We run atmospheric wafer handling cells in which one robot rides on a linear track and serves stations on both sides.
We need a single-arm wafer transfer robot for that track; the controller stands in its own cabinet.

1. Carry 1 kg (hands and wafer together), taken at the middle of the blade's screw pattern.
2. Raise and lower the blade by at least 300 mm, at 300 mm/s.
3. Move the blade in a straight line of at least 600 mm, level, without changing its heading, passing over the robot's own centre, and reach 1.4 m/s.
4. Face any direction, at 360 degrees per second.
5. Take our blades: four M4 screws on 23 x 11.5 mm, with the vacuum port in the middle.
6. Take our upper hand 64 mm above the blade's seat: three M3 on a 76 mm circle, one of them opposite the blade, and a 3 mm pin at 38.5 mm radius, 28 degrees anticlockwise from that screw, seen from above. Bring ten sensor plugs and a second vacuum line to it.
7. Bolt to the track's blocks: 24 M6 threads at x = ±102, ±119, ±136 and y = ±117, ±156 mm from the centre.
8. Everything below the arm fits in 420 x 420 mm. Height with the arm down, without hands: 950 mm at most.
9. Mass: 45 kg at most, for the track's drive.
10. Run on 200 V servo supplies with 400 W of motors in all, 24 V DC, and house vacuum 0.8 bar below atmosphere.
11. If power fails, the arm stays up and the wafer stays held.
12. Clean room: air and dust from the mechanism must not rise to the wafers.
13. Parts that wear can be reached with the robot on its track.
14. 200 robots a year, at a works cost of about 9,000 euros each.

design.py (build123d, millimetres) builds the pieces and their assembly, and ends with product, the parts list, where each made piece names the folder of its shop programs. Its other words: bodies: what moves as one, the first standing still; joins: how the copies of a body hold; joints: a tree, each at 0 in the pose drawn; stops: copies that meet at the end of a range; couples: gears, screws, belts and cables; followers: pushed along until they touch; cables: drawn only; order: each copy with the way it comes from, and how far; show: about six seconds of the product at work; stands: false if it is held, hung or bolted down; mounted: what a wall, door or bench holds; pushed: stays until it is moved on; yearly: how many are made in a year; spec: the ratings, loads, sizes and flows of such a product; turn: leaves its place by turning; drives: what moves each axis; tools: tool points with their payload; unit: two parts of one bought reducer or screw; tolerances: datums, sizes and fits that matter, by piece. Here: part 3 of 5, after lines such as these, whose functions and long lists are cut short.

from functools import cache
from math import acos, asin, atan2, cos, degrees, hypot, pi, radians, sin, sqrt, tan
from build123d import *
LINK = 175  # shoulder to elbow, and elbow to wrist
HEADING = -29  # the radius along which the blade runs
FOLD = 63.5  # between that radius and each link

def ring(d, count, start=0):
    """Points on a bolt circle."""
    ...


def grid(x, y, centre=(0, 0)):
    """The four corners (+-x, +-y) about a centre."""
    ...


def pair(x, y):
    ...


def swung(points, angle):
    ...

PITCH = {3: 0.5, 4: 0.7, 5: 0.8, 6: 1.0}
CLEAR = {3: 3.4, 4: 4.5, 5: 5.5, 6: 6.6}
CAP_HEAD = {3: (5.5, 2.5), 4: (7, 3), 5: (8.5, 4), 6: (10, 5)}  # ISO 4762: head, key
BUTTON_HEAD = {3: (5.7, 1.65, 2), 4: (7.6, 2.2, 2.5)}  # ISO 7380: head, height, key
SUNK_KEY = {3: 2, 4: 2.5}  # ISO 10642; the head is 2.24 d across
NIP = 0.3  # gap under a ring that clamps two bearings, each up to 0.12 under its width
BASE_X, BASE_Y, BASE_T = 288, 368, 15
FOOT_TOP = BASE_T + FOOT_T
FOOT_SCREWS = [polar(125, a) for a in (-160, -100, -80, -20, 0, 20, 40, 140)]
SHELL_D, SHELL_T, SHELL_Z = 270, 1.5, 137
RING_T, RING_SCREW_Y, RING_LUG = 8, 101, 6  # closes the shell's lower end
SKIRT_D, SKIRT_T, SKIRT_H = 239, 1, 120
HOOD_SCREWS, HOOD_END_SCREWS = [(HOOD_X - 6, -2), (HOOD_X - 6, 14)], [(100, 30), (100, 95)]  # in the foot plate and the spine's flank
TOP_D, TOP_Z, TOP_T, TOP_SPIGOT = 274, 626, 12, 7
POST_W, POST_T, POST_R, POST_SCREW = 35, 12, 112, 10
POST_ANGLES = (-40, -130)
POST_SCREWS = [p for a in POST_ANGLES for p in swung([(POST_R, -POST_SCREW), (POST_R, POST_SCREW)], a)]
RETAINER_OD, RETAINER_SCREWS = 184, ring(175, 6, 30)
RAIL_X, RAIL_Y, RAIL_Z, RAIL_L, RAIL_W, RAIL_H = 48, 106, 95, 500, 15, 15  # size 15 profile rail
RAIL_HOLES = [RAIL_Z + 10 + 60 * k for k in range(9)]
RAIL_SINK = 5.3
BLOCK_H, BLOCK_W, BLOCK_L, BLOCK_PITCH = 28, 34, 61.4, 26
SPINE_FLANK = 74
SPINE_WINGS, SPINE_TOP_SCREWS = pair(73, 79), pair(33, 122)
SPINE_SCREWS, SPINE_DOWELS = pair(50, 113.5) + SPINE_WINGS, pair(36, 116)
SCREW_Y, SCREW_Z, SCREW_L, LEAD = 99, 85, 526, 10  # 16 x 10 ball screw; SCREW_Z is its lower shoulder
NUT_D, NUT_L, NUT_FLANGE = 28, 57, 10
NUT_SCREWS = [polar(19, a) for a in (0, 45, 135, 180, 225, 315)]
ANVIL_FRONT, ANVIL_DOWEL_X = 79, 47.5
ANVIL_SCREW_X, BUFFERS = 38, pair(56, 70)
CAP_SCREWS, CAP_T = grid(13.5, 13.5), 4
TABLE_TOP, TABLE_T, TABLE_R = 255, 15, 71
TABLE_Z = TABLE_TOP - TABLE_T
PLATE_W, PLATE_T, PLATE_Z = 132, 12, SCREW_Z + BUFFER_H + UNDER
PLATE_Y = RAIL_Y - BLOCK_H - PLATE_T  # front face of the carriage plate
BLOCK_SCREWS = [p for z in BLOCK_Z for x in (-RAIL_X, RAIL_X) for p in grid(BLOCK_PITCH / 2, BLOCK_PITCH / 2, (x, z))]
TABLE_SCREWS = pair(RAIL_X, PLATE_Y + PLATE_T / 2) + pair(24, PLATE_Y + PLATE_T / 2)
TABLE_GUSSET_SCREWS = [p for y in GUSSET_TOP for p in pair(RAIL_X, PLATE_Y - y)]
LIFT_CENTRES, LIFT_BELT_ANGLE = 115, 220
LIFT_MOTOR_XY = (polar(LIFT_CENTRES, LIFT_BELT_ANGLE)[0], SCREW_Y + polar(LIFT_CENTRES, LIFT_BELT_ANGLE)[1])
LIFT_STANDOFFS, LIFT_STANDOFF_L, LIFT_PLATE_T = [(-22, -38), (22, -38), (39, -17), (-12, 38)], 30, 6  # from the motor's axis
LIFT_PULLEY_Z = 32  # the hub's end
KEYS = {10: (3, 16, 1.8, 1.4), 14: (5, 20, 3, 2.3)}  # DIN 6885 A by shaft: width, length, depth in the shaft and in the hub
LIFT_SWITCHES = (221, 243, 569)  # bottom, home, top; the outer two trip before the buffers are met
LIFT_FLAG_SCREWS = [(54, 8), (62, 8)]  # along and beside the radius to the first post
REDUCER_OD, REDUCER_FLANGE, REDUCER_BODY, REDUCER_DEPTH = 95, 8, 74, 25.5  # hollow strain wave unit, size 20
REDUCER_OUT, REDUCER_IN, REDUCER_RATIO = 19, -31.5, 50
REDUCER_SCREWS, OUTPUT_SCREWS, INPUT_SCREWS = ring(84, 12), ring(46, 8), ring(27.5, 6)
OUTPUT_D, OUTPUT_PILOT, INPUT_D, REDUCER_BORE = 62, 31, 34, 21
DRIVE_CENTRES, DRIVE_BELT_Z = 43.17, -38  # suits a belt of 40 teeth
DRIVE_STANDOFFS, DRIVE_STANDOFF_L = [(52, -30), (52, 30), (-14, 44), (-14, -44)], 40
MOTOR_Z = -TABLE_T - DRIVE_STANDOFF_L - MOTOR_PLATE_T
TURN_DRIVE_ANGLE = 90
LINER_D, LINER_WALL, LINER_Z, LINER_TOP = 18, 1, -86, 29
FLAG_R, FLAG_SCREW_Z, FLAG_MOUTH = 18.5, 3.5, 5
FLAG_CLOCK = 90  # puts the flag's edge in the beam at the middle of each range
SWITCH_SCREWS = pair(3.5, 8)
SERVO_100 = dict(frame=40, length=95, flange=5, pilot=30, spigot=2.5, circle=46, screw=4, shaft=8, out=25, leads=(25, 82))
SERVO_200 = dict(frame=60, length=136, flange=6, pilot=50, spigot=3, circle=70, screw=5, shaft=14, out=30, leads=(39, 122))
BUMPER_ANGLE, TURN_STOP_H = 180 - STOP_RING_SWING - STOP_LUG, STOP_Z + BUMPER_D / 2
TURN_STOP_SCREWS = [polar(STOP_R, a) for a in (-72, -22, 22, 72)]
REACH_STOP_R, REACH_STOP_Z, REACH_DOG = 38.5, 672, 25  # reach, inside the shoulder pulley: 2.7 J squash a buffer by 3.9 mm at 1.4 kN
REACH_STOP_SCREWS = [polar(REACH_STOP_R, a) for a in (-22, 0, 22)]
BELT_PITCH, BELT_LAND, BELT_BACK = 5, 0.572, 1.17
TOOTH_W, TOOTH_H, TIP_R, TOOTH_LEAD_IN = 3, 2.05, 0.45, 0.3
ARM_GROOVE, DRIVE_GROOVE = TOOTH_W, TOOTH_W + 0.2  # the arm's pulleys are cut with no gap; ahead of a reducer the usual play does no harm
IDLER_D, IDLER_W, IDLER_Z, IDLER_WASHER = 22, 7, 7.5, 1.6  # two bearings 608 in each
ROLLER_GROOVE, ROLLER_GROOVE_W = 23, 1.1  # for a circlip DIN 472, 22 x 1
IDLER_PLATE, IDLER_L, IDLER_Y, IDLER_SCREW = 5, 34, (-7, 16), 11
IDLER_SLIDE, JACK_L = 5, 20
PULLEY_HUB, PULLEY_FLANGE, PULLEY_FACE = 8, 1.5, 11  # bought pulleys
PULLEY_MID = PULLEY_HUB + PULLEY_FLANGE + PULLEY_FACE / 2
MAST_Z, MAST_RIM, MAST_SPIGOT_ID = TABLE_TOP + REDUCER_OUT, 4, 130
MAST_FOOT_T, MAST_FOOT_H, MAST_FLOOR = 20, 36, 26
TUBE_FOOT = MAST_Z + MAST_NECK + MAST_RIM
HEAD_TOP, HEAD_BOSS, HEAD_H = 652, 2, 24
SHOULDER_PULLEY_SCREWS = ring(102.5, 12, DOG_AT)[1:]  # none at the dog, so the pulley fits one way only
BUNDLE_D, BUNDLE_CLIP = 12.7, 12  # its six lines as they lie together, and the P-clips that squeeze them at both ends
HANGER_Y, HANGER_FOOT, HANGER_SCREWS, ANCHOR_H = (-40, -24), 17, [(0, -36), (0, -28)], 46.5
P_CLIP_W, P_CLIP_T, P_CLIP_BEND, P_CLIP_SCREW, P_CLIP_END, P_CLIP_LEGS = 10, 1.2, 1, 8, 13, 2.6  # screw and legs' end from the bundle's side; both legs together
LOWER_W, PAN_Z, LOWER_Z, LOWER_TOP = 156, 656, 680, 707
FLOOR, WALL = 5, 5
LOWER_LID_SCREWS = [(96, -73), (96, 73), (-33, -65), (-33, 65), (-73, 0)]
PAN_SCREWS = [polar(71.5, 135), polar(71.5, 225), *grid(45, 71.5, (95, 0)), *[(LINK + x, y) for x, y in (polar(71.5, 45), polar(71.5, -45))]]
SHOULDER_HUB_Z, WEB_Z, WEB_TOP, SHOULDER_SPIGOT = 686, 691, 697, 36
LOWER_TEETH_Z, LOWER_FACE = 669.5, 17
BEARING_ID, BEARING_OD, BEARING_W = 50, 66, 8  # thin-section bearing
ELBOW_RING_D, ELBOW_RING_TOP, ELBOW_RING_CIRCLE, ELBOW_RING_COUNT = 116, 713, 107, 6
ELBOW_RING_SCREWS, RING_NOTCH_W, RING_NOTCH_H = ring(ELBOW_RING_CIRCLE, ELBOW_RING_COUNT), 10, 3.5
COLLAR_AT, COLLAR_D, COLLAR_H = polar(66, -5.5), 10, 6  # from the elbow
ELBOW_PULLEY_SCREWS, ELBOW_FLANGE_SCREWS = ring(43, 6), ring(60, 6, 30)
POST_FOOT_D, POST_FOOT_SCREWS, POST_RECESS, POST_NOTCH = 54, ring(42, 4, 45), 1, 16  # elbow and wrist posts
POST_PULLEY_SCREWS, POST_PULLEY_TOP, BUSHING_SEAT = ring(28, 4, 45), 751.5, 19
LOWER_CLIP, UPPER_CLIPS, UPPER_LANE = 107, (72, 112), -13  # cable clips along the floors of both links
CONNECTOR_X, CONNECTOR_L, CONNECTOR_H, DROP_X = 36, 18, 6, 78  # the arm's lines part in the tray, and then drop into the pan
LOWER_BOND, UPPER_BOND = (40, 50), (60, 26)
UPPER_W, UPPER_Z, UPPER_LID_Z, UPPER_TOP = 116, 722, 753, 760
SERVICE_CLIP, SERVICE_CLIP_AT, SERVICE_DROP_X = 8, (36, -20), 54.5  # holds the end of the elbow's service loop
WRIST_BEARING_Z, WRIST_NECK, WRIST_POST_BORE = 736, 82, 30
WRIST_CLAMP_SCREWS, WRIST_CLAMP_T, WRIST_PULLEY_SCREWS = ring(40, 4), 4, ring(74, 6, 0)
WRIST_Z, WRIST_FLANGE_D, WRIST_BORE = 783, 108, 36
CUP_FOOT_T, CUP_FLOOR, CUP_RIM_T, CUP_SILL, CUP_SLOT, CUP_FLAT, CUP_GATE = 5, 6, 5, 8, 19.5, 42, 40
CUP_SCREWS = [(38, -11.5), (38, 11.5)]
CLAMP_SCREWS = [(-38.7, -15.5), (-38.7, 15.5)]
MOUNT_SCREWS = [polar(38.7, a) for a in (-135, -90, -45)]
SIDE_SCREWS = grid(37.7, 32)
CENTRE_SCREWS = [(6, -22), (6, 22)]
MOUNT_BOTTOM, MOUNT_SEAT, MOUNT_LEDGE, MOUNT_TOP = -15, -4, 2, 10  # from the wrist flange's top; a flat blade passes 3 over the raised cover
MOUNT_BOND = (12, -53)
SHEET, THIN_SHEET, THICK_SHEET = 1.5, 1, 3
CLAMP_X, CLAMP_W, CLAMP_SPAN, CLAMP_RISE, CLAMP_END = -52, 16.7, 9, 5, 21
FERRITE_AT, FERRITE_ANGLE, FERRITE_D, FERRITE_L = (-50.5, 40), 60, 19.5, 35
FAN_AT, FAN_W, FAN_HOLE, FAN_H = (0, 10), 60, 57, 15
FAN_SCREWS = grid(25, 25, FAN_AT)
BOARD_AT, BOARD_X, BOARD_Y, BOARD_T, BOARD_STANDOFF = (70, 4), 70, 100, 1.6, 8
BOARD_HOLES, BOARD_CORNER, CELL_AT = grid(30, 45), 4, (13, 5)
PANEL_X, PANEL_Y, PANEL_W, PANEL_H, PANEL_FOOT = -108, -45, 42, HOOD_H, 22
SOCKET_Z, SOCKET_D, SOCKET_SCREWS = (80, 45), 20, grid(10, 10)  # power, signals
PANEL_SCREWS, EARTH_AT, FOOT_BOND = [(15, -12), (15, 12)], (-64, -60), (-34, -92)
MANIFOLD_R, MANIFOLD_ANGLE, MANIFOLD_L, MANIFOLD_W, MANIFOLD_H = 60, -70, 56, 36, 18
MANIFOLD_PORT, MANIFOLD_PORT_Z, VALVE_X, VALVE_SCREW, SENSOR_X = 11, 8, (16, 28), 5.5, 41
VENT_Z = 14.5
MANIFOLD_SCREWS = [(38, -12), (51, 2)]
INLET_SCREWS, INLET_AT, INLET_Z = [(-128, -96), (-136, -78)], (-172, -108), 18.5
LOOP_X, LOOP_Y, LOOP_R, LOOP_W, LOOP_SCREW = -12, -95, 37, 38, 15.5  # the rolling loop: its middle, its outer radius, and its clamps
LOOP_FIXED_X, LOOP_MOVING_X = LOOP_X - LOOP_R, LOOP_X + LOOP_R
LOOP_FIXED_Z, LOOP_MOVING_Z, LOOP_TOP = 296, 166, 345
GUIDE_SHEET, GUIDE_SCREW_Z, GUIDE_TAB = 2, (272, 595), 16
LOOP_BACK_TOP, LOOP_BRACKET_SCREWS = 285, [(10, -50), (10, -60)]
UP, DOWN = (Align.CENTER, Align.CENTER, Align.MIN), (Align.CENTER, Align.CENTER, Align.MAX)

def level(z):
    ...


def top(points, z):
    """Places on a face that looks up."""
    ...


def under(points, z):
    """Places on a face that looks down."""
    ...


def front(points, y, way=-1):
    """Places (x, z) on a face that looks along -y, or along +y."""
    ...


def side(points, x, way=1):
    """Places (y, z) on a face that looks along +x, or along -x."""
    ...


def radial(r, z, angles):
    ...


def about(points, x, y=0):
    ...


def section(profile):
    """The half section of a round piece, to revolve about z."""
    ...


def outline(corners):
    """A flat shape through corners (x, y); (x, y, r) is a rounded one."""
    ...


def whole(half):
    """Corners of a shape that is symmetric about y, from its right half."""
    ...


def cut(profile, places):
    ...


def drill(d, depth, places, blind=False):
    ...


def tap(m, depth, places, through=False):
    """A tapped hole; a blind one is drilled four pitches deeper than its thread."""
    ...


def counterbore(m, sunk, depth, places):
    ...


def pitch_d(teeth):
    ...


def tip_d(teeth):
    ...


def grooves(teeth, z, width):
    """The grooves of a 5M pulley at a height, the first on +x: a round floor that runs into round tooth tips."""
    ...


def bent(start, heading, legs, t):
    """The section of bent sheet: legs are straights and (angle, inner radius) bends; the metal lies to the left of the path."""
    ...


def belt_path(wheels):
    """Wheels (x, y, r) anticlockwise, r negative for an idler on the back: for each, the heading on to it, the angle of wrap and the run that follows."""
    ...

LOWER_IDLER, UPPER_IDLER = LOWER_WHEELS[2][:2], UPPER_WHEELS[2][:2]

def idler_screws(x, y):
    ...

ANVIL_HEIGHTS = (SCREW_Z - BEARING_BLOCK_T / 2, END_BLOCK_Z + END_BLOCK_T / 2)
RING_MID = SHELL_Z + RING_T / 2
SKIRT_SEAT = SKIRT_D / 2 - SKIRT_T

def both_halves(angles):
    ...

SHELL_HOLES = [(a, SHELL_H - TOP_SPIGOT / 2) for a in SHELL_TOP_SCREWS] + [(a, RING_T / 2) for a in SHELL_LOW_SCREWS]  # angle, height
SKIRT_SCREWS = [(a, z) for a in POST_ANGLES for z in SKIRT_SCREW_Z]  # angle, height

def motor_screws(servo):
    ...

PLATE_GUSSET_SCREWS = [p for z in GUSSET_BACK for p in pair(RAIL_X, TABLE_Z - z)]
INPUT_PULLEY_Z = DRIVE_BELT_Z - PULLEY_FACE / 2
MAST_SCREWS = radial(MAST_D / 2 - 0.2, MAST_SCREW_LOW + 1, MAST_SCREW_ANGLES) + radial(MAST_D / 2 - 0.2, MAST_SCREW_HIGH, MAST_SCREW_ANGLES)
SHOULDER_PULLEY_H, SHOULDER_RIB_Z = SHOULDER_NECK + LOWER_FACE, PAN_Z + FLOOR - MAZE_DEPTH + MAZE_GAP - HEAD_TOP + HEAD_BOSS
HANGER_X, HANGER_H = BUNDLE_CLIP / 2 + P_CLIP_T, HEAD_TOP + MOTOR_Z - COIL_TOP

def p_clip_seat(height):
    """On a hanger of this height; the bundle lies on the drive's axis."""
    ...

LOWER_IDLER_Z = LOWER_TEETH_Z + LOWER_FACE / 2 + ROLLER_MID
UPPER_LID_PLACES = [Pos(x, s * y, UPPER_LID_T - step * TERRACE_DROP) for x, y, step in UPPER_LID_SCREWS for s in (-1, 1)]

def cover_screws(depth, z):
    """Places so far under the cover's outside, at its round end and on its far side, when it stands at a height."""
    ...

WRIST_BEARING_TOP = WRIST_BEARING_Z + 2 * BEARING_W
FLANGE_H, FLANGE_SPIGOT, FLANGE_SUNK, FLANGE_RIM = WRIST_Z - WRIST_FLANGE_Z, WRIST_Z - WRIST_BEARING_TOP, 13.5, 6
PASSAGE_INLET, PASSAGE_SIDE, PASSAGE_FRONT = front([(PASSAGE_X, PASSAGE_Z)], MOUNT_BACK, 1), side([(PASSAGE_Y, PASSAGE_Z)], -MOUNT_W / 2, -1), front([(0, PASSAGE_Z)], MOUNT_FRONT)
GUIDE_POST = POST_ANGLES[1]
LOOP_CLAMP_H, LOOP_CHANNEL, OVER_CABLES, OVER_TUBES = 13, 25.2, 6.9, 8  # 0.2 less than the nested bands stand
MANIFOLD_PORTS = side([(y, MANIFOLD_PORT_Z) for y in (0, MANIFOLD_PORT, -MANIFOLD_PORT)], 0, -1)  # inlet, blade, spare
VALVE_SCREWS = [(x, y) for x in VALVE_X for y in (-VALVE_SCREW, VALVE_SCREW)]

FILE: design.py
def make_valve_manifold():
    with BuildPart() as block:
        with BuildSketch():
            RectangleRounded(MANIFOLD_L, MANIFOLD_W, 1.5, align=(Align.MIN, Align.CENTER))
        extrude(amount=MANIFOLD_H)
        drill(5, 6, MANIFOLD_PORTS)
        for port, end in zip(MANIFOLD_PORTS, (VALVE_X[1], SENSOR_X, VALVE_X[1])):
            drill(4.2, end + 1, [port], blind=True)
        drill(2, MANIFOLD_H - MANIFOLD_PORT_Z, top([(VALVE_X[0], 0), (VALVE_X[0], MANIFOLD_PORT), (VALVE_X[1], 0), (VALVE_X[1], -MANIFOLD_PORT)], MANIFOLD_H))
        for x, way in zip(VALVE_X, (-1, 1)):  # each valve's third port opens to the air
            drill(2, MANIFOLD_H - VENT_Z + 1.5, top([(x, way * MANIFOLD_PORT)], MANIFOLD_H), blind=True)
            drill(1.5, MANIFOLD_W / 2 - MANIFOLD_PORT, front([(x, VENT_Z)], way * MANIFOLD_W / 2, way))
        tap(5, 6, top([(SENSOR_X, MANIFOLD_PORT)], MANIFOLD_H))
        tap(3, 6, top(VALVE_SCREWS, MANIFOLD_H))
        counterbore(4, 4.5, MANIFOLD_H, top(MANIFOLD_SCREWS, MANIFOLD_H))
    return block.part


def make_junction_board():
    with BuildPart() as board:
        with BuildSketch():
            RectangleRounded(BOARD_X, BOARD_Y, BOARD_CORNER)
            with Locations(*BOARD_HOLES, *about(pair(8.5, 0), *CELL_AT)):  # screws, and the pegs of the cell's holder
                Circle(1.6, mode=Mode.SUBTRACT)
        extrude(amount=BOARD_T)
    return board.part


# ================================================================ bought parts
CAP, BUTTON, SUNK, PAN, GRUB = "ISO4762", "ISO7380", "ISO10642", "ISO7045", "ISO4026"


def hexagon(across, z, height, mode=Mode.ADD):
    extrude(Pos(0, 0, z) * Face(Wire.make_polygon(ring(across / cos(pi / 6), 6))), height, dir=(0, 0, 1), mode=mode)


def dome(d, rim, height, crown):
    """A head that is round from the top of its rim to a flat crown."""
    centre = (height**2 - rim**2 + (crown**2 - d**2) / 4) / (2 * (height - rim))
    Cylinder(d / 2, height, align=UP)
    with Locations((0, 0, centre)):
        Sphere(hypot(d / 2, rim - centre), mode=Mode.INTERSECT)


@cache
def make_screw(standard, m, length):
    tip = [(0, -length), (m, -length, 0.6 * PITCH[m])]
    with BuildPart() as screw:
        if standard == CAP:
            d, key = CAP_HEAD[m]
            revolve(section(tip + [(m, 0), (d, 0), (d, m, 0.1 * m), (0, m)]), Axis.Z)
            hexagon(key, 0.45 * m, m, Mode.SUBTRACT)
        elif standard == BUTTON:
            d, height, key = BUTTON_HEAD[m]
            dome(d, 0.15 * height, height, 0.42 * d)
            revolve(section(tip + [(m, 0), (0, 0)]), Axis.Z)
            hexagon(key, 0.4 * height, height, Mode.SUBTRACT)
        elif standard == PAN:
            dome(5.6, 1, 2.4, 3.2)
            revolve(section(tip + [(m, 0), (0, 0)]), Axis.Z)
            with Locations(Pos(0, 0, 1), Pos(0, 0, 1) * Rot(0, 0, 90)):
                Box(3, 0.7, 2, align=UP, mode=Mode.SUBTRACT)
        elif standard == SUNK:
            revolve(section(tip + [(m, -0.62 * m), (2.24 * m, 0), (0, 0)]), Axis.Z)
            hexagon(SUNK_KEY[m], -0.44 * m, m, Mode.SUBTRACT)
        else:
            revolve(section(tip + [(m, 0), (0, 0)]), Axis.Z)
            hexagon(m / 2, -0.45 * m, m, Mode.SUBTRACT)
    return screw.part


@cache
def make_ring(bore, outside, width, edge=0.3):
    """A bearing's ring, a washer or, with no bore, a dowel."""
    inside = (edge,) if bore and edge else ()
    outer = (edge,) if edge else ()
    with BuildPart() as piece:
        revolve(section([(bore, 0, *inside), (outside, 0, *outer), (outside, width, *outer), (bore, width, *inside)]), Axis.Z)
    return piece.part


def make_thin_nut():
    with BuildPart() as nut:
        revolve(section([(12, 0), (18, 0), (21, 1.1), (21, 4.9), (18, 6), (12, 6)]), Axis.Z)
        hexagon(18, 0, 6, Mode.INTERSECT)
    return nut.part


def make_circlip():
    with BuildPart() as clip:
        with BuildSketch():
            with Locations((-0.3, 0)):
                Circle(6.3)
            with Locations((6, 0)):
                RectangleRounded(4, 7, 1.4)
            Circle(4.8, mode=Mode.SUBTRACT)
            Rectangle(10, 1.2, align=(Align.MIN, Align.CENTER), mode=Mode.SUBTRACT)
        extrude(amount=1)
    return clip.part


def make_idler_circlip():
    """DIN 472, 22 x 1, drawn sprung into its groove, with its gap at -y."""
    outer, back, lug, gap, hole = ROLLER_GROOVE / 2, 2.5, 4.2, 5.1, 2
    reach, across = outer - lug + hole, gap / 2 + hole
    turn = asin(across / reach)
    with BuildPart() as clip:
        with BuildSketch() as flat:
            Circle(outer + back)
            with Locations((0, -0.2 * back)):
                Circle(outer - 0.8 * back, mode=Mode.SUBTRACT)
            with Locations(Rot(0, 0, degrees(turn)) * Pos(-gap / 4, -outer)):
                Rectangle(2 * hole + gap / 2, 2 * lug)
            mirror(about=Plane.YZ)
            Circle(outer, mode=Mode.INTERSECT)
            Rectangle(gap, 2 * outer, align=(Align.CENTER, Align.MAX), mode=Mode.SUBTRACT)
            fillet(flat.vertices(), 0.2 * back)
            with Locations(*pair(across, -reach * cos(turn))):
                Circle(hole / 2, mode=Mode.SUBTRACT)  # for the pliers
        extrude(amount=1)
    return clip.part


STUD = 6


@cache
def make_standoff(m, length):
    with BuildPart() as standoff:
        hexagon(CAP_HEAD[m][0], 0, length)
        revolve(section([(0, -STUD), (m, -STUD, 0.4), (m, 0), (0, 0)]), Axis.Z)
        drill(m, 2 * m, top([(0, 0)], length))
    return standoff.part


BALL_CIRCLE, BALL_D, BALLS = 58, 4, 26


@cache
def make_arm_bearing_ring(bore, outside):
    """z = 0 is the bearing's back, where the two of a pair meet; the outer ring is relieved toward its front."""
    with BuildPart() as race:
        add(make_ring(bore, outside, BEARING_W))
        with Locations((0, 0, BEARING_W / 2)):
            Torus(BALL_CIRCLE / 2, 0.52 * BALL_D, mode=Mode.SUBTRACT)
        if outside == BEARING_OD:
            relief = BALL_CIRCLE + 0.9 * BALL_D
            drill(relief, BEARING_W / 2, top([(0, 0)], BEARING_W))
            for z, rim in ((0.4, bore), (BEARING_W - 0.8, relief)):  # a shield on each side
                with Locations((0, 0, z)):
                    add(make_ring(BALL_CIRCLE - 0.5 * BALL_D, rim, 0.4, 0))
    return race.part


@cache
def make_arm_bearing_balls():
    with BuildPart() as balls:
        with Locations((0, 0, BEARING_W / 2 - 0.8)):
            add(make_ring(BALL_CIRCLE - 1.4, BALL_CIRCLE + 1.4, 3.2, 0))
        with Locations(*top(ring(BALL_CIRCLE, BALLS, 3), BEARING_W / 2)):
            Sphere(BALL_D / 2)
    return balls.part


def rail_section(play):
    wide, waist = RAIL_W / 2 + play, 5.5 + play
    return outline(whole([(0, play), (wide, play), (wide, -6.8), (waist, -8.7), (waist, -10.2), (wide, -12), (wide, -14.2 - play), (wide - 0.8, -RAIL_H - play), (0, -RAIL_H - play)]))


def make_rail():
    """Stands on z; y = 0 is its seat."""
    with BuildPart() as rail:
        extrude(rail_section(0), RAIL_L)
        cut([(0, 0), (7.5, 0), (7.5, -RAIL_SINK), (4.5, -RAIL_SINK), (4.5, -RAIL_H), (0, -RAIL_H)], front([(0, z - RAIL_Z) for z in RAIL_HOLES], -RAIL_H))
    return rail.part

@cache
def make_rail_block():
    with BuildPart() as block:
        with Locations((0, -4.3, 0)):
            Box(BLOCK_W, BLOCK_H - 4.3, 39.4, align=(Align.CENTER, Align.MAX, Align.CENTER))
            Box(BLOCK_W - 1, BLOCK_H - 5.5, BLOCK_L, align=(Align.CENTER, Align.MAX, Align.CENTER))  # end caps
        extrude(rail_section(0.15), BLOCK_L, both=True, mode=Mode.SUBTRACT)
        drill(4, 5, front(grid(BLOCK_PITCH / 2, BLOCK_PITCH / 2), -BLOCK_H))
    return block.part


SHAFT_FLAT, SCREW_JOURNAL, SCREW_END = 0.5, 31, 22


def shaft_flat(d, z, length):
    with Locations((d / 2 - SHAFT_FLAT, 0, z)):
        Box(2, d, length, align=(Align.MIN, Align.CENTER, Align.MIN), mode=Mode.SUBTRACT)


def make_key(shaft):
    """Lies along z, on +x of its shaft."""
    width, length, sunk, _ = KEYS[shaft]
    with BuildPart() as key:
        with BuildSketch(Plane.YZ.offset(shaft / 2 - sunk)):
            SlotOverall(length, width, rotation=90)
        extrude(amount=width)
    return key.part


SCREW_KEY_Z, MOTOR_KEY_Z = -SCREW_JOURNAL - SCREW_END + 10, SERVO_200["out"] - 12


def make_ball_screw():
    end, groove = -SCREW_JOURNAL - SCREW_END, SCREW_L + 8
    keyway = Pos(0, 0, SCREW_KEY_Z) * make_key(10)
    with BuildPart() as screw:
        revolve(section([(0, end), (10, end, 0.5), (10, -SCREW_JOURNAL), (12, -SCREW_JOURNAL, 0.5), (12, 0), (16, 0, 0.8), (16, SCREW_L, 0.8), (10, SCREW_L), (10, groove),
                         (9.6, groove), (9.6, groove + 1.1), (10, groove + 1.1), (10, groove + 3, 0.5), (0, groove + 3)]), Axis.Z)
        add(keyway, mode=Mode.SUBTRACT)
    return screw.part


def make_ball_nut():
    with BuildPart() as nut:
        revolve(section([(16.4, NUT_FLANGE - NUT_L), (NUT_D, NUT_FLANGE - NUT_L, 0.8), (NUT_D, 0), (48, 0), (48, NUT_FLANGE), (16.4, NUT_FLANGE)]), Axis.Z)
        Box(50, 40, 2 * NUT_L, mode=Mode.INTERSECT)
        drill(CLEAR[5], NUT_FLANGE, top(NUT_SCREWS, NUT_FLANGE))
    return nut.part


@cache
def make_buffer(d, height, stud):
    m, length = stud
    with BuildPart() as buffer:
        revolve(section([(0, -length), (m, -length, 0.4), (m, 0), (d, 0), (d, height, 1), (0, height)]), Axis.Z)
    return buffer.part


@cache
def make_reducer_housing():
    with BuildPart() as housing:
        revolve(section([(27, -REDUCER_DEPTH), (REDUCER_BODY, -REDUCER_DEPTH, 0.8), (REDUCER_BODY, 0), (REDUCER_OD, 0), (REDUCER_OD, REDUCER_FLANGE), (REDUCER_BODY, REDUCER_FLANGE),
                         (REDUCER_BODY, REDUCER_OUT - 1, 0.8), (OUTPUT_D + 0.9, REDUCER_OUT - 1), (OUTPUT_D + 0.9, 2), (27, 2)]), Axis.Z)
        drill(3.5, REDUCER_FLANGE, top(REDUCER_SCREWS, REDUCER_FLANGE))
    return housing.part


@cache
def make_reducer_output():
    with BuildPart() as output:
        revolve(section([(27, 2.3), (OUTPUT_D, 2.3, 0.5), (OUTPUT_D, REDUCER_OUT, 0.5), (OUTPUT_PILOT, REDUCER_OUT), (OUTPUT_PILOT, REDUCER_OUT - 2), (27, REDUCER_OUT - 2)]), Axis.Z)
        drill(4, 6, top(OUTPUT_SCREWS, REDUCER_OUT))
    return output.part


@cache
def make_reducer_input():
    with BuildPart() as shaft:
        revolve(section([(REDUCER_BORE, REDUCER_IN), (INPUT_D, REDUCER_IN), (INPUT_D, -REDUCER_DEPTH - 0.4), (26, -REDUCER_DEPTH - 0.4), (26, REDUCER_OUT + 1, 0.5), (REDUCER_BORE, REDUCER_OUT + 1)]), Axis.Z)
        drill(3, 4.5, under(INPUT_SCREWS, REDUCER_IN))
    return shaft.part


OUTLET_W, OUTLET_H, MOTOR_PLUG_L = 12, 7, 10


def make_servo(servo):
    """z = 0 is the flange's face; the sockets for power and encoder stand on +y."""
    frame, length, relief = servo["frame"], servo["length"], servo["screw"] + 0.5
    with BuildPart() as motor:
        with BuildSketch():
            RectangleRounded(frame, frame, frame / 12)
        extrude(amount=-length)
        with BuildSketch(level(-servo["flange"])):  # room for the screws
            with PolarLocations(servo["circle"] / 2 + relief, 4, 45):
                SlotCenterToCenter(2 * relief, 2 * relief)
        extrude(amount=-length, mode=Mode.SUBTRACT)
        with BuildSketch(level(25 - length)):  # seam of the encoder's cap
            Rectangle(frame, frame)
            Rectangle(frame - 1, frame - 1, mode=Mode.SUBTRACT)
        extrude(amount=0.6, mode=Mode.SUBTRACT)
        Cylinder(servo["pilot"] / 2, servo["spigot"], align=UP)
        with Locations(*[(0, frame / 2, -z) for z in servo["leads"]]):
            Box(OUTLET_W, OUTLET_H, OUTLET_W, align=(Align.CENTER, Align.MIN, Align.CENTER))
        drill(CLEAR[servo["screw"]], servo["flange"], top(motor_screws(servo), 0))
        drill(servo["shaft"] + 0.2, servo["spigot"] + 20.2, top([(0, 0)], servo["spigot"]))
    return motor.part


@cache
def make_lead_plug(length, width, height):
    """A keyed plug with its latch; x = 0 lies on its socket, and the lead enters at the other end."""
    with BuildPart() as plug:
        Box(length, width, height, align=(Align.MIN, Align.CENTER, Align.CENTER))
        chamfer(plug.edges().group_by(Axis.X)[-1], 0.5)
        with Locations((0, 0, height / 2)):
            Box(0.6 * length, width / 3, 0.8, align=(Align.MIN, Align.CENTER, Align.MIN))
    return plug.part


def make_servo_shaft(servo):
    """The lift's has a keyway, and the small ones a flat."""
    d = servo["shaft"]
    keyway = Pos(0, 0, MOTOR_KEY_Z) * make_key(d) if d in KEYS else None
    with BuildPart() as shaft:
        revolve(section([(0, -20), (d, -20), (d, servo["out"], 0.4), (0, servo["out"])]), Axis.Z)
        if keyway:
            add(keyway, mode=Mode.SUBTRACT)
        else:
            shaft_flat(d, servo["spigot"] + 2, servo["out"])
    return shaft.part


def hub_d(teeth):
    return round(pitch_d(teeth) - 9)


def make_bought_pulley(teeth, bore, flanged=True):
    """z = 0 is the hub's end; set screw and keyway lie on +x."""
    low, rim = PULLEY_HUB + PULLEY_FLANGE, round(pitch_d(teeth) + 3.5)
    high = low + PULLEY_FACE
    end = high + PULLEY_FLANGE
    flanges = [(rim, PULLEY_HUB), (rim, low), (tip_d(teeth), low), (tip_d(teeth), high), (rim, high), (rim, end)] if flanged else [(tip_d(teeth), PULLEY_HUB), (tip_d(teeth), end)]
    with BuildPart() as pulley:
        revolve(section([(bore, 0, 0.3), (hub_d(teeth), 0, 0.3), (hub_d(teeth), PULLEY_HUB), *flanges, (bore, end)]), Axis.Z)
        extrude(grooves(teeth, low if flanged else PULLEY_HUB, DRIVE_GROOVE), PULLEY_FACE if flanged else end, mode=Mode.SUBTRACT)
        if bore in KEYS:
            Box(bore / 2 + KEYS[bore][3], KEYS[bore][0], end, align=(Align.MIN, Align.CENTER, Align.MIN), mode=Mode.SUBTRACT)
        drill(4, hub_d(teeth) / 2, radial(hub_d(teeth) / 2, PULLEY_HUB / 2, [0]))
    return pulley.part


TOOTH_HALF = [(TOOTH_W / 2, 0), (TOOTH_W / 2, TOOTH_H - TOOTH_W / 2), (0.35 * TOOTH_W, TOOTH_H - 0.15 * TOOTH_W)]
BELT_TOOTH = [(-u, depth) for u, depth in TOOTH_HALF] + [(0, TOOTH_H)] + TOOTH_HALF[::-1]  # along the belt and below its land, in chords


def make_belt(wheels, phases, width):
    """A 5M belt as it lies on its wheels, centred on z = 0; a phase is the angle of one of a wheel's grooves."""
    path, starts, teeth = belt_path(wheels), [0], []
    for (_, _, r), (_, wrap, run) in zip(wheels, path):
        starts.append(starts[-1] + r * wrap + run)

    def point(s, out):
        s %= starts[-1]
        k = max(k for k in range(len(wheels)) if starts[k] <= s)
        (x, y, r), (heading, wrap, _) = wheels[k], path[k]
        on_wheel = min(s - starts[k], r * wrap)
        heading, beyond = heading + on_wheel / r, s - starts[k] - on_wheel
        return x + (r + out) * sin(heading) + beyond * cos(heading), y - (r + out) * cos(heading) + beyond * sin(heading), -width / 2

    for (_, _, r), (heading, wrap, _), start, phase in zip(wheels, path, starts, phases):
        first = (r * (radians(phase + 90) - heading)) % BELT_PITCH - BELT_PITCH
        teeth += [start + first + BELT_PITCH * k for k in range(int((r * wrap - first) / BELT_PITCH) + 2)]
    for s0, s1 in zip(teeth[:], teeth[1:] + [teeth[0] + starts[-1]]):  # the free runs
        count = round((s1 - s0) / BELT_PITCH)
        teeth += [s0 + (s1 - s0) * k / count for k in range(1, count)]
    back = []
    for (_, _, r), (_, wrap, run), start in zip(wheels, path, starts):
        back.append(Edge.make_three_point_arc(*[point(start + r * wrap * f, BELT_BACK) for f in (0, 0.5, 1)]))
        back.append(Edge.make_line(back[-1] @ 1, point(start + r * wrap + run, BELT_BACK)))
    with BuildPart() as belt:
        extrude(Face(Wire(back), [Wire.make_polygon([point(s + u, -BELT_LAND - depth) for s in sorted(teeth) for u, depth in BELT_TOOTH])]), width, dir=(0, 0, 1))
    return belt.part


def two_wheels(first, second, centres):
    return [(0, 0, pitch_d(first) / 2), (centres, 0, pitch_d(second) / 2)]


SWITCH_W, SWITCH_BASE, SWITCH_END, SWITCH_PLUG_L = 13.6, 3, 12, 8


@cache
def make_photo_switch():
    """The flag passes along y through the fork."""
    with BuildPart() as switch:
        with Locations((0, SWITCH_END, 0)):
            Box(SWITCH_W, 15.5, SWITCH_BASE, align=(Align.CENTER, Align.MAX, Align.MIN))
        Box(SWITCH_W, 6, 15, align=UP)
        with Locations((0, 0, 6)):
            Box(5, 6, 9, align=UP, mode=Mode.SUBTRACT)
        drill(3.2, SWITCH_BASE, top(SWITCH_SCREWS, SWITCH_BASE))
    return switch.part


def make_fan():
    """Frame and rotor in one"""
    with BuildPart() as fan:
        with BuildSketch():
            RectangleRounded(FAN_W, FAN_W, 4)
            Circle(FAN_HOLE / 2, mode=Mode.SUBTRACT)
        extrude(amount=FAN_H)
        Cylinder(14.5, FAN_H - 0.5, align=UP)
        with PolarLocations(21, 3, -90):
            Box(16, 3.8, 2.4, align=UP)
        with Locations(*[Rot(0, 0, 360 * k / 7) * Pos(20, 0, 8.5) * Rot(35, 0, 0) for k in range(7)]):
            Box(14.5, 13, 0.9)
        drill(4.3, FAN_H, top(grid(25, 25), FAN_H))
    return fan.part


SOCKET_FLANGE, SOCKET_REAR = 2, 14


def make_socket(pins):
    """A round flange socket with a key; z = 0 lies on the panel."""
    with BuildPart() as socket:
        with BuildSketch():
            RectangleRounded(26, 26, 2.5)
        extrude(amount=SOCKET_FLANGE)
        revolve(section([(0, -SOCKET_REAR), (SOCKET_D, -SOCKET_REAR, 1), (SOCKET_D, 13, 0.5), (SOCKET_D - 3, 13), (SOCKET_D - 3, 4), (0, 4)]), Axis.Z)
        with Locations((0, SOCKET_D / 2 - 1.4, 4)):
            Box(2, 1.6, 8, align=(Align.CENTER, Align.MAX, Align.MIN))
        with Locations(*top(ring(11.5, pins - pins // 3) + ring(5.5, pins // 3), 4)):
            Cylinder(0.45, 7, align=UP)
        drill(3.2, SOCKET_FLANGE, top(SOCKET_SCREWS, SOCKET_FLANGE))
    return socket.part


def make_snap_bushing(hole, bore, panel):
    """Its head lies on z = 0, and its barb catches under the panel."""
    head, barb = hole + 2.4, -panel - 0.05
    with BuildPart() as bushing:
        revolve(section([(bore, 1.6, 0.6), (head, 1.6, 0.4), (head, 0), (hole - 0.1, 0), (hole - 0.1, barb), (hole + 0.8, barb), (hole - 1, barb - 3), (bore, barb - 3, 0.4)]), Axis.Z)
    return bushing.part


@cache
def make_cable_clip():
    """Self-adhesive; it keeps the cables on a link's floor, clear of the belt."""
    with BuildPart() as clip:
        Box(10, 24, 6.6, align=UP)
        Box(10, 15.4, 5.2, align=UP, mode=Mode.SUBTRACT)
    return clip.part


@cache
def make_p_clip(d):
    """Drawn shut: its lower leg lies on z = 0, the bundle runs along y, and the screw is on +x."""
    t, end = P_CLIP_T, d / 2 + P_CLIP_END
    fall = asin((d / 2 + t - P_CLIP_LEGS - P_CLIP_BEND) / (d / 2 + t + P_CLIP_BEND))
    leg = end - (d / 2 + t + P_CLIP_BEND) * cos(fall)
    loop = (270 + degrees(fall)) / 2
    with BuildPart() as clip:
        band = bent((end, t), 180, [end, (-loop, d / 2), (-loop, d / 2), (90 + degrees(fall), P_CLIP_BEND), leg], t)
        extrude(Plane.XZ * band, P_CLIP_W / 2, both=True)
        fillet(clip.edges().filter_by(Axis.Z).group_by(Axis.X)[-1], 0.4 * P_CLIP_W)
        drill(4.4, P_CLIP_LEGS, top([(d / 2 + P_CLIP_SCREW, 0)], P_CLIP_LEGS))
    return clip.part


def make_arm_connector():
    """Plug and socket as they are mated, along x"""
    with BuildPart() as connector:
        Box(0.6 * CONNECTOR_L, 13, CONNECTOR_H, align=(Align.MIN, Align.CENTER, Align.CENTER))
        Box(CONNECTOR_L, 11.6, CONNECTOR_H - 1, align=(Align.MIN, Align.CENTER, Align.CENTER))
    return connector.part


@cache
def make_union():
    """Joins two tubes along z; the barbs under its sleeves are left out"""
    with BuildPart() as union:
        add(make_ring(2, CONNECTOR_H, CONNECTOR_L))
        drill(TUBE_D + 0.2, 7, under([(0, 0)], 0) + top([(0, 0)], CONNECTOR_L))
    return union.part


CLAMP_Z, HARNESS_Y, WHITE_TUBE_Y, SLEEVE_D = 6, 4.2, -4.2, 4


def make_foam_wrap():
    """As the cable clamp squeezes it round the harness and both tubes."""
    with BuildPart() as wrap:
        with Locations((0, 0, CLAMP_Z)):
            Box(6, 2 * CLAMP_SPAN - 2, 2 * (CUP_FOOT_T + CLAMP_RISE - CLAMP_Z))
        drill(SLEEVE_D, 6, side([(HARNESS_Y, CLAMP_Z)], 3))
        drill(TUBE_D, 6, side([(0, CLAMP_Z), (WHITE_TUBE_Y, CLAMP_Z)], 3))
    return wrap.part


TOOTHED_T = 0.5


@cache
def make_toothed_washer():
    with BuildPart() as washer:
        with BuildSketch():
            Circle(4)
            Circle(2.15, mode=Mode.SUBTRACT)
            with PolarLocations(4, 11):
                Rectangle(2, 0.4, mode=Mode.SUBTRACT)
        extrude(amount=TOOTHED_T)
    return washer.part


LUG_T, LUG_L, LUG_Z = 0.8, 16, FOOT_TOP + TOOTHED_T


@cache
def make_earth_lug():
    with BuildPart() as lug:
        with BuildSketch():
            Circle(4)
            Rectangle(8, 4, align=(Align.MAX, Align.CENTER))
            Circle(2.15, mode=Mode.SUBTRACT)
        extrude(amount=LUG_T)
        with Locations(*side([(0, 2)], -7, -1)):
            Cylinder(2, LUG_L - 7, align=UP)
    return lug.part


TUBE_D, FITTING_L = 4, 16.7


@cache
def make_fitting():
    """Round outside; a key through the tube's bore tightens it."""
    with BuildPart() as fitting:
        revolve(section([(0, -4), (5, -4, 0.5), (5, 0), (8, 0), (8, 14.5, 0.5), (5.9, 14.5), (5.9, 15.6), (7.7, 15.6), (7.7, FITTING_L, 0.3), (0, FITTING_L)]), Axis.Z)
        drill(4.2, 15, top([(0, 0)], FITTING_L))
        hexagon(2.5, -4, 6, Mode.SUBTRACT)
    return fitting.part


HOSE_AXIS, HOSE_REACH = 5.5, 15


def make_hose_elbow():
    """A miniature swivel elbow; the tube goes in from -x."""
    with BuildPart() as elbow:
        revolve(section([(0, -4), (5, -4, 0.5), (5, 0), (7.6, 0), (7.6, 9, 0.4), (0, 9)]), Axis.Z)
        hexagon(7, 9, 2)
        with Locations(*side([(0, HOSE_AXIS)], 0, -1)):
            Cylinder(3.3, HOSE_REACH, align=UP)
        drill(2, 5 + HOSE_AXIS, under([(0, 0)], -4))
        cut([(0, 0), (4.2, 0), (4.2, -9), (1.8, -9), (1.8, -HOSE_REACH), (0, -HOSE_REACH)], side([(0, HOSE_AXIS)], -HOSE_REACH, -1))
    return elbow.part


VALVE_H, VALVE_END = 16, 35


@cache
def make_valve():
    """Sits on the manifold; its ports are vent, vacuum and outlet along y, and its coil lies on +y."""
    with BuildPart() as valve:
        Box(10, 30, VALVE_H, align=UP)
        with Locations((0, 15, 1)):
            Box(9.6, VALVE_END - 15, VALVE_H - 2, align=(Align.CENTER, Align.MIN, Align.MIN))
        drill(3.2, VALVE_H, top([(0, -VALVE_SCREW), (0, VALVE_SCREW)], VALVE_H))
        drill(2, 4, under([(0, y) for y in (-MANIFOLD_PORT, 0, MANIFOLD_PORT)], 0))
    return valve.part


SENSOR_H = 26


def make_vacuum_switch():
    with BuildPart() as switch:
        hexagon(10, 0, 4)
        revolve(section([(0, -4), (5, -4, 0.5), (5, 4), (13, 4), (13, SENSOR_H, 1), (0, SENSOR_H)]), Axis.Z)
        drill(2, 6, under([(0, 0)], -4))
    return switch.part


COUPLING_REAR = 10


def make_coupling():
    """A bulkhead quick coupling; z = 0 lies on the bracket."""
    with BuildPart() as coupling:
        hexagon(15, 0, 5)
        revolve(section([(0, -COUPLING_REAR), (12, -COUPLING_REAR, 0.5), (12, 0), (11, 0), (11, 9), (15, 9, 0.5), (15, 32, 0.5), (12, 32), (12, 38, 0.5), (0, 38)]), Axis.Z)
        drill(6, 38 + COUPLING_REAR, top([(0, 0)], 38))
    return coupling.part


FILTER_BACK, FILTER_L = 16, 27


def make_filter():
    """Its stem plugs into the coupling; the bowl lies along x."""
    with BuildPart() as bowl:
        revolve(section([(0, -FILTER_BACK), (11, -FILTER_BACK), (11, 0, 0.5), (6, 0), (6, 9, 0.5), (0, 9)]), Axis.Z)
        with Locations(*side([(0, -FILTER_BACK)], -9)):
            Cylinder(8, 9 + FILTER_L - 4, align=UP)
            Cylinder(5, 9 + FILTER_L, align=UP)
        drill(4.2, 12, side([(0, -FILTER_BACK)], FILTER_L))
        drill(3, 12, top([(0, 0)], 9))
    return bowl.part


def make_hole_plug():
    with BuildPart() as plug:
        dome(16, 1, 1.8, 10)
        revolve(section([(0, 0), (9.9, 0), (9.9, -SHEET - 0.05), (10.8, -SHEET - 0.05), (9.4, -4.5), (7.8, -4.5), (7.8, -0.2), (0, -0.2)]), Axis.Z)
    return plug.part


def make_o_ring():
    with BuildPart() as seal:
        Torus(2.25, 0.75)
    return seal.part


def make_ferrite():
    """A clip-on ferrite in its hinged case, along x."""
    half = FERRITE_L / 2
    with BuildPart() as ferrite:
        with Locations(Rot(0, 90, 0)):
            add(Solid.revolve(section([(9, -half), (14, -half), (FERRITE_D, 3.5 - half), (FERRITE_D, half - 3.5), (14, half), (9, half)]), 360, Axis.Z))
        with Locations(*[Rot(35, 0, 0) * Pos(x, -FERRITE_D / 2, 0) for x in (-7, 7)], *[Rot(-50, 0, 0) * Pos(x, 0, FERRITE_D / 2) for x in (-7, 7)]):  # catches and windows
            Box(7, 1.6, 1.6, mode=Mode.SUBTRACT)
    return ferrite.part


TUBE_Z = 8


def make_tube_holder():
    """Self-adhesive; the tube passes along x."""
    with BuildPart() as holder:
        Box(11, 11, 1.5, align=UP)
        Box(4, 7.5, TUBE_Z - SHEET + 3.5, align=UP)
        drill(TUBE_D + 0.6, 11, side([(0, TUBE_Z - SHEET)], 5.5))
    return holder.part


@cache
def make_plug(length, width, height):
    """A crimp housing with its latch; the wires enter at x = 0."""
    with BuildPart() as plug:
        Box(0.45 * length, width, height, align=(Align.MIN, Align.CENTER, Align.CENTER))
        Box(length, width - 1.6, height - 1, align=(Align.MIN, Align.CENTER, Align.CENTER))
        with Locations((0.15 * length, 0, height / 2 - 0.5)):
            Box(0.7 * length, 2.4, 1.8, align=(Align.MIN, Align.CENTER, Align.MIN))
        with Locations(*[(length, y, 0) for y in (-1.4, 1.4)]):
            Box(8, 1.6, 1.6, mode=Mode.SUBTRACT)
    return plug.part


# ================================================================ where everything stands
HERE, FLIP = Location(), Rot(180, 0, 0)
TURN = Pos(0, 0, TABLE_TOP) * Rot(0, 0, TURN_DRIVE_ANGLE)
MAST = Rot(0, 0, HEADING)
REACH = MAST * Pos(0, 0, HEAD_TOP)
LOWER = Rot(0, 0, HEADING - FOLD)
UPPER = LOWER * Pos(LINK, 0, 0) * Rot(0, 0, 2 * FOLD)
WRIST = UPPER * Pos(LINK, 0, WRIST_Z) * Rot(0, 0, 90 - FOLD)
DRIVES = {"carriage": TURN, "mast": REACH}
MOTOR, MOTOR_PULLEY = Pos(DRIVE_CENTRES, 0, MOTOR_Z), Pos(DRIVE_CENTRES, 0, DRIVE_BELT_Z - PULLEY_MID)
HOME_SWITCH = Pos(-FLAG_R, 0, MOTOR_Z) * FLIP
FLAGS = {body: frame * Pos(0, 0, z + LINER_Z) * Rot(0, 0, FLAG_CLOCK) for body, frame, z in (("mast", MAST, TABLE_TOP), ("lower link", LOWER, HEAD_TOP))}
HANGERS = {body: drive * Pos(0, 0, MOTOR_Z) for body, drive in DRIVES.items()}
P_CLIPS = {body: HANGERS[body] * p_clip_seat(height) for body, height in (("mast", HANGER_H), ("carriage", ANCHOR_H))}
SERVICE_CLIP_SEAT = UPPER * Pos(*SERVICE_CLIP_AT, UPPER_TOP) * Rot(0, 0, 90)
TURN_STOP, REACH_STOP = Pos(0, 0, TABLE_TOP), LOWER * Pos(0, 0, REACH_STOP_Z) * Rot(0, 0, 180)
SCREW = Pos(0, SCREW_Y, SCREW_Z + NIP) * Rot(0, 0, LIFT_BELT_ANGLE + 45)
SCREW_PULLEY = SCREW * Pos(0, 0, LIFT_PULLEY_Z - SCREW_Z - NIP)
LIFT_PLATE = Pos(*LIFT_MOTOR_XY, FOOT_TOP + LIFT_STANDOFF_L)
LIFT_MOTOR = LIFT_PLATE * Pos(0, 0, LIFT_PLATE_T) * FLIP
LIFT_PULLEY = Pos(*LIFT_MOTOR_XY, LIFT_PULLEY_Z) * Rot(0, 0, LIFT_BELT_ANGLE)
LIFT_SHAFT = LIFT_MOTOR * Rot(0, 0, -LIFT_BELT_ANGLE)
MOTOR_PLUGS = {body: [motor * Location(Plane((way * OUTLET_W / 2, (servo["frame"] + OUTLET_H) / 2, -z), x_dir=(way, 0, 0), z_dir=(0, 1, 0))) for z in servo["leads"]]  # power, encoder
               for body, motor, servo, way in (("frame", LIFT_MOTOR, SERVO_200, 1), ("carriage", TURN * MOTOR, SERVO_100, -1), ("mast", REACH * MOTOR, SERVO_100, -1))}
SWITCH_PLUGS = {body: drive * HOME_SWITCH * Pos(0, SWITCH_END, 2.2) * Rot(0, 0, 90) for body, drive in DRIVES.items()}
SWITCH_PLACES = [Rot(0, 0, POST_ANGLES[0]) * Location(Plane((POST_R - POST_T / 2, 0, z), x_dir=(0, -1, 0), z_dir=(-1, 0, 0))) for z in LIFT_SWITCHES]
IDLERS = {"lower link": LOWER * Pos(*LOWER_IDLER, LOWER_IDLER_Z) * Rot(0, 180, 0), "upper link": UPPER * Pos(*UPPER_IDLER, UPPER_Z + FLOOR)}
IDLER_BEARINGS = [at * Pos(0, 0, IDLER_Z + k * IDLER_W) for at in IDLERS.values() for k in (0, 1)]
ARM_BEARINGS = [at * Pos(LINK, 0, z + BEARING_W) * way for at, z in ((LOWER, WEB_Z), (UPPER, WRIST_BEARING_Z)) for way in (FLIP, HERE)]  # back to back
COLLAR = LOWER * Pos(LINK, 0, LOWER_TOP) * Pos(*COLLAR_AT)
CABLE_CLIPS = [LOWER * Pos(LOWER_CLIP, 0, PAN_Z + FLOOR)] + [UPPER * Pos(x, UPPER_LANE, UPPER_Z + FLOOR) for x in UPPER_CLIPS]
BOARD = Pos(*BOARD_AT, FOOT_TOP + BOARD_STANDOFF)
PANEL = Pos(PANEL_X, PANEL_Y, FOOT_TOP)
SOCKETS = [PANEL * at for at in side([(0, z) for z in SOCKET_Z], 0, -1)]
MANIFOLD = Rot(0, 0, MANIFOLD_ANGLE) * Pos(MANIFOLD_R, 0, FOOT_TOP)
INLET = Pos(*INLET_AT, BASE_T)
COUPLING = INLET * front([(0, INLET_Z)], 0)[0]
LOOP_CLAMPS = {"frame": side([(LOOP_Y, LOOP_FIXED_Z)], LOOP_FIXED_X)[0], "carriage": side([(LOOP_Y, LOOP_MOVING_Z)], LOOP_MOVING_X, -1)[0]}
HOSE_ELBOW = WRIST * PASSAGE_INLET[0]
TRAY_Z, TRAY_Y = WEB_TOP + CONNECTOR_H / 2, {HARNESS_Y: 10, 0: 0, WHITE_TUBE_Y: -6.5}  # where each line of the arm is parted
BACKWARD = Rot(0, 0, 180)
BONDS = {"frame": Pos(*FOOT_BOND, FOOT_TOP) * BACKWARD, "lower link": LOWER * Pos(*LOWER_BOND, WEB_TOP) * BACKWARD, "upper link": UPPER * Pos(*UPPER_BOND, UPPER_Z + FLOOR) * Rot(0, 0, 90),
         "wrist": WRIST * Pos(*MOUNT_BOND, MOUNT_BOTTOM) * FLIP}
EARTH_POINTS = [Pos(*EARTH_AT, FOOT_TOP) * BACKWARD, *BONDS.values()]


def on(frame, places):
    return [frame * at for at in places]


def each(frames, places):
    return {body: on(frame, places) for body, frame in frames.items()}


def set_screw(pulley, bore):
    """Its tip bears on the key, or on the flat."""
    proud = KEYS[bore][0] - KEYS[bore][2] if bore in KEYS else -SHAFT_FLAT
    return on(pulley, radial(bore / 2 + proud + 6, PULLEY_HUB / 2, [0]))


SCREWS = {  # name: standard, thread, length, and the places on each body
    "Foot screw": (CAP, 6, 20, {"frame": top(FOOT_SCREWS, FOOT_TOP)}),
    "Frame screw": (CAP, 5, 16, {"frame": under(SPINE_SCREWS + POST_SCREWS, BASE_T + 5.2)}),
    "Top plate screw": (CAP, 5, 16, {"frame": top(SPINE_WINGS + POST_SCREWS, TOP_Z + TOP_T - 5.2)}),
    "Spine top screw": (CAP, 4, 16, {"frame": top(SPINE_TOP_SCREWS, TOP_Z + TOP_T - 4.2)}),
    "Shell screw": (BUTTON, 3, 8, {"frame": [at for angle, z in SHELL_HOLES for at in radial(SHELL_D / 2, SHELL_Z + z, both_halves([angle]))]}),
    "Ring screw": (CAP, 3, 12, {"frame": [at for way in (-1, 1) for at in side([(RING_SCREW_Y, RING_MID)], way * (SPINE_FLANK + RING_LUG), way)]}),
    "Skirt screw": (BUTTON, 3, 6, {"frame": [at for angle, z in SKIRT_SCREWS for at in radial(SKIRT_D / 2, FOOT_TOP + z, [angle])]}),
    "Hood screw": (BUTTON, 3, 6, {"frame": top(HOOD_SCREWS, FOOT_TOP + SHEET) + side(about(HOOD_END_SCREWS, 0, FOOT_TOP), -SPINE_FLANK - SHEET, -1)}),
    "Retainer screw": (BUTTON, 3, 6, {"frame": top(RETAINER_SCREWS, TOP_Z + TOP_T + SHEET)}),
    "Rail screw": (CAP, 4, 16, {"frame": front([p for z in RAIL_HOLES for p in pair(RAIL_X, z)], RAIL_Y - RAIL_H + RAIL_SINK)}),
    "Bearing block screw": (CAP, 5, 35, {"frame": front(pair(ANVIL_SCREW_X, ANVIL_HEIGHTS[0]), ANVIL_FRONT)}),
    "End block screw": (CAP, 5, 35, {"frame": front(pair(ANVIL_SCREW_X, ANVIL_HEIGHTS[1]), ANVIL_FRONT)}),
    "Bearing cap screw": (CAP, 4, 10, {"frame": top(about(CAP_SCREWS, 0, SCREW_Y), SCREW_Z + NIP + CAP_T)}),
    "Lift motor screw": (CAP, 5, 12, {"frame": on(LIFT_MOTOR, under(motor_screws(SERVO_200), -SERVO_200["flange"]))}),
    "Lift plate screw": (CAP, 4, 12, {"frame": on(LIFT_PLATE, top(LIFT_STANDOFFS, LIFT_PLATE_T))}),
    "Pulley set screw, thread lock": (GRUB, 4, 6, {"lift screw": set_screw(SCREW_PULLEY, 10), "lift rotor": set_screw(LIFT_PULLEY, SERVO_200["shaft"]),
                                      "turn rotor": set_screw(TURN * MOTOR_PULLEY, SERVO_100["shaft"]), "reach rotor": set_screw(REACH * MOTOR_PULLEY, SERVO_100["shaft"])}),
    "Switch screw": (CAP, 3, 8, {"frame": [at for place in SWITCH_PLACES for at in on(place, top(SWITCH_SCREWS, SWITCH_BASE))], **each(DRIVES, on(HOME_SWITCH, top(SWITCH_SCREWS, SWITCH_BASE)))}),
    "Block screw": (CAP, 4, 12, {"carriage": front(BLOCK_SCREWS, PLATE_Y + 4.5)}),
    "Gusset screw": (CAP, 5, 16, {"carriage": front(PLATE_GUSSET_SCREWS, PLATE_Y + PLATE_T - 5.5, 1)}),
    "Table screw": (CAP, 5, 20, {"carriage": top(TABLE_SCREWS + TABLE_GUSSET_SCREWS, TABLE_TOP - 5.2)}),
    "Ball nut screw": (CAP, 5, 20, {"carriage": top(about(NUT_SCREWS, 0, SCREW_Y), TABLE_TOP + NUT_FLANGE)}),
    "Lift flag screw": (CAP, 3, 6, {"carriage": under(swung(LIFT_FLAG_SCREWS, POST_ANGLES[0]), TABLE_Z - THIN_SHEET)}),
    "Turn stop screw, thread lock": (CAP, 6, 30, {"carriage": on(TURN_STOP, top(TURN_STOP_SCREWS, TURN_STOP_H - 6.5))}),
    "Reach stop screw, thread lock": (CAP, 6, 20, {"lower link": on(REACH_STOP, top(REACH_STOP_SCREWS, WEB_TOP - REACH_STOP_Z))}),
    "Stop screw": (CAP, 5, 12, {"lower link": on(COLLAR, top([(0, 0)], COLLAR_H))}),
    "Reducer screw": (CAP, 3, 16, each(DRIVES, top(REDUCER_SCREWS, REDUCER_FLANGE))),
    "Input pulley screw, thread lock": (CAP, 3, 16, each({"turn input": TURN, "reach input": REACH}, under(INPUT_SCREWS, INPUT_PULLEY_Z))),
    "Motor screw": (CAP, 4, 10, each(DRIVES, on(MOTOR, under(motor_screws(SERVO_100), -SERVO_100["flange"])))),
    "Motor plate screw": (CAP, 4, 12, each(DRIVES, under(DRIVE_STANDOFFS, MOTOR_Z))),
    "Flag set screw, thread lock": (GRUB, 3, 5, each(FLAGS, radial(LINER_D / 2 + 5, FLAG_SCREW_Z, [-90]))),
    "Mast foot screw": (CAP, 4, 25, {"mast": on(MAST, top(OUTPUT_SCREWS, MAST_Z + MAST_FOOT_T))}),
    "Mast screw": (SUNK, 4, 10, {"mast": on(MAST * Pos(0, 0, TUBE_FOOT), MAST_SCREWS)}),
    "Hanger screw, thread lock": (CAP, 3, 6, each(HANGERS, under(HANGER_SCREWS, -GUIDE_SHEET))),

    "P-clip screw, thread lock": (BUTTON, 4, 8, {**each(P_CLIPS, top([(BUNDLE_CLIP / 2 + P_CLIP_SCREW, 0)], P_CLIP_LEGS)),
                                                 "upper link": on(SERVICE_CLIP_SEAT, top([(SERVICE_CLIP / 2 + P_CLIP_SCREW, 0)], P_CLIP_LEGS))}),
    "Shoulder pulley screw": (CAP, 3, 45, {"mast": on(REACH, top(SHOULDER_PULLEY_SCREWS, SHOULDER_PULLEY_H - HEAD_BOSS))}),
    "Shoulder screw": (CAP, 4, 25, {"lower link": on(LOWER, top(OUTPUT_SCREWS, WEB_Z))}),
    "Pan screw": (CAP, 4, 25, {"lower link": on(LOWER, under(PAN_SCREWS, PAN_Z + 6))}),
    "Lower lid screw": (SUNK, 3, 8, {"lower link": on(LOWER, top(LOWER_LID_SCREWS, LOWER_TOP))}),
    "Elbow ring screw": (CAP, 4, 10, {"lower link": on(LOWER, top(about(ELBOW_RING_SCREWS, LINK), ELBOW_RING_TOP - RING_NOTCH_H))}),
    "Post screw": (SUNK, 4, 10, each({"lower link": LOWER * Pos(LINK, 0, PAN_Z), "upper link": UPPER * Pos(LINK, 0, UPPER_Z)}, under(POST_FOOT_SCREWS, 0))),
    "Post pulley screw, thread lock": (CAP, 3, 12, {"lower link": on(LOWER, top(about(POST_PULLEY_SCREWS, LINK), POST_PULLEY_TOP))}),
    "Idler screw, thread lock": (BUTTON, 4, 8, each(IDLERS, top([(0, 0)], IDLER_Z + 2 * IDLER_W + IDLER_WASHER))),
    "Lower idler lock screw": (BUTTON, 4, 8, {"lower link": on(IDLERS["lower link"], under(idler_screws(0, 0), LOWER_IDLER_Z - WEB_TOP))}),
    "Upper idler lock screw": (BUTTON, 4, 10, {"upper link": on(IDLERS["upper link"], under(idler_screws(0, 0), -FLOOR))}),
    "Idler jack screw, thread lock": (GRUB, 4, JACK_L, each(IDLERS, front([(0, IDLER_PLATE / 2)], IDLER_Y[1] + JACK_L, 1))),
    "Elbow pulley screw, thread lock": (BUTTON, 3, 30, {"upper link": on(UPPER, under(ELBOW_PULLEY_SCREWS, LOWER_TEETH_Z))}),
    "Elbow flange screw": (CAP, 4, 12, {"upper link": on(UPPER, top(ELBOW_FLANGE_SCREWS, UPPER_Z + FLOOR))}),
    "Wrist clamp screw": (CAP, 3, 10, {"upper link": on(UPPER, top(about(WRIST_CLAMP_SCREWS, LINK), WRIST_BEARING_TOP + WRIST_CLAMP_T))}),
    "Upper lid screw": (SUNK, 3, 12, {"upper link": on(UPPER * Pos(0, 0, UPPER_LID_Z), UPPER_LID_PLACES)}),
    "Cover screw": (SUNK, 3, 10, {"upper link": on(UPPER, cover_screws(0, UPPER_TOP))}),
    "Wrist flange screw, thread lock": (CAP, 3, 20, {"wrist": on(WRIST, top(WRIST_PULLEY_SCREWS, -FLANGE_SUNK))}),
    "Cup screw": (CAP, 3, 12, {"wrist": on(WRIST, top(CUP_SCREWS, CUP_FOOT_T))}),
    "Cable clamp screw": (CAP, 3, 12, {"wrist": on(WRIST, top(CLAMP_SCREWS, CUP_FOOT_T + THIN_SHEET))}),
    "Blade mount screw": (CAP, 3, 16, {"wrist": on(WRIST, top(MOUNT_SCREWS, MOUNT_TOP))}),
    "Side screw": (CAP, 3, 6, {"wrist": on(WRIST, top(SIDE_SCREWS, SHEET))}),
    "Centre plate screw": (PAN, 3, 6, {"wrist": on(WRIST, top(CENTRE_SCREWS, CUP_FLOOR + SHEET))}),
    "Front plug, thread sealant": (GRUB, 4, 4, {"wrist": on(WRIST, PASSAGE_FRONT)}),
    "Side plug, thread sealant": (GRUB, 5, 4, {"wrist": on(WRIST, PASSAGE_SIDE)}),
    "Fan screw": (CAP, 4, 20, {"frame": top(FAN_SCREWS, FOOT_TOP + FAN_H)}),
    "Board screw": (PAN, 3, 6, {"frame": on(BOARD, top(BOARD_HOLES, BOARD_T))}),
    "Panel screw": (CAP, 4, 8, {"frame": on(PANEL, top(PANEL_SCREWS, THICK_SHEET))}),
    "Socket screw": (PAN, 3, 5, {"frame": [at for socket in SOCKETS for at in on(socket, top(SOCKET_SCREWS, SOCKET_FLANGE))]}),
    "Earth screw": (CAP, 4, 8, {"frame": top([EARTH_AT], LUG_Z + LUG_T)}),
    "Bond screw": (BUTTON, 4, 6, each(BONDS, top([(0, 0)], TOOTHED_T + LUG_T))),
    "Manifold screw": (CAP, 4, 20, {"frame": on(MANIFOLD, top(MANIFOLD_SCREWS, MANIFOLD_H - 4.5))}),
    "Valve screw": (CAP, 3, 20, {"frame": on(MANIFOLD, top(VALVE_SCREWS, MANIFOLD_H + VALVE_H))}),
    "Inlet screw": (CAP, 4, 8, {"frame": top(INLET_SCREWS, BASE_T + THICK_SHEET)}),
    "Loop bracket screw, thread lock": (CAP, 4, 8, {"carriage": under(LOOP_BRACKET_SCREWS, TABLE_Z - THICK_SHEET)}),
    "Loop guide screw, thread lock": (CAP, 3, 16, {"frame": [at for z in GUIDE_SCREW_Z for at in radial(SKIRT_SEAT, z, [GUIDE_POST])]}),
    "Loop clamp screw": (CAP, 3, 16, each(LOOP_CLAMPS, top([(0, -LOOP_SCREW), (0, LOOP_SCREW)], LOOP_CLAMP_H))),
}
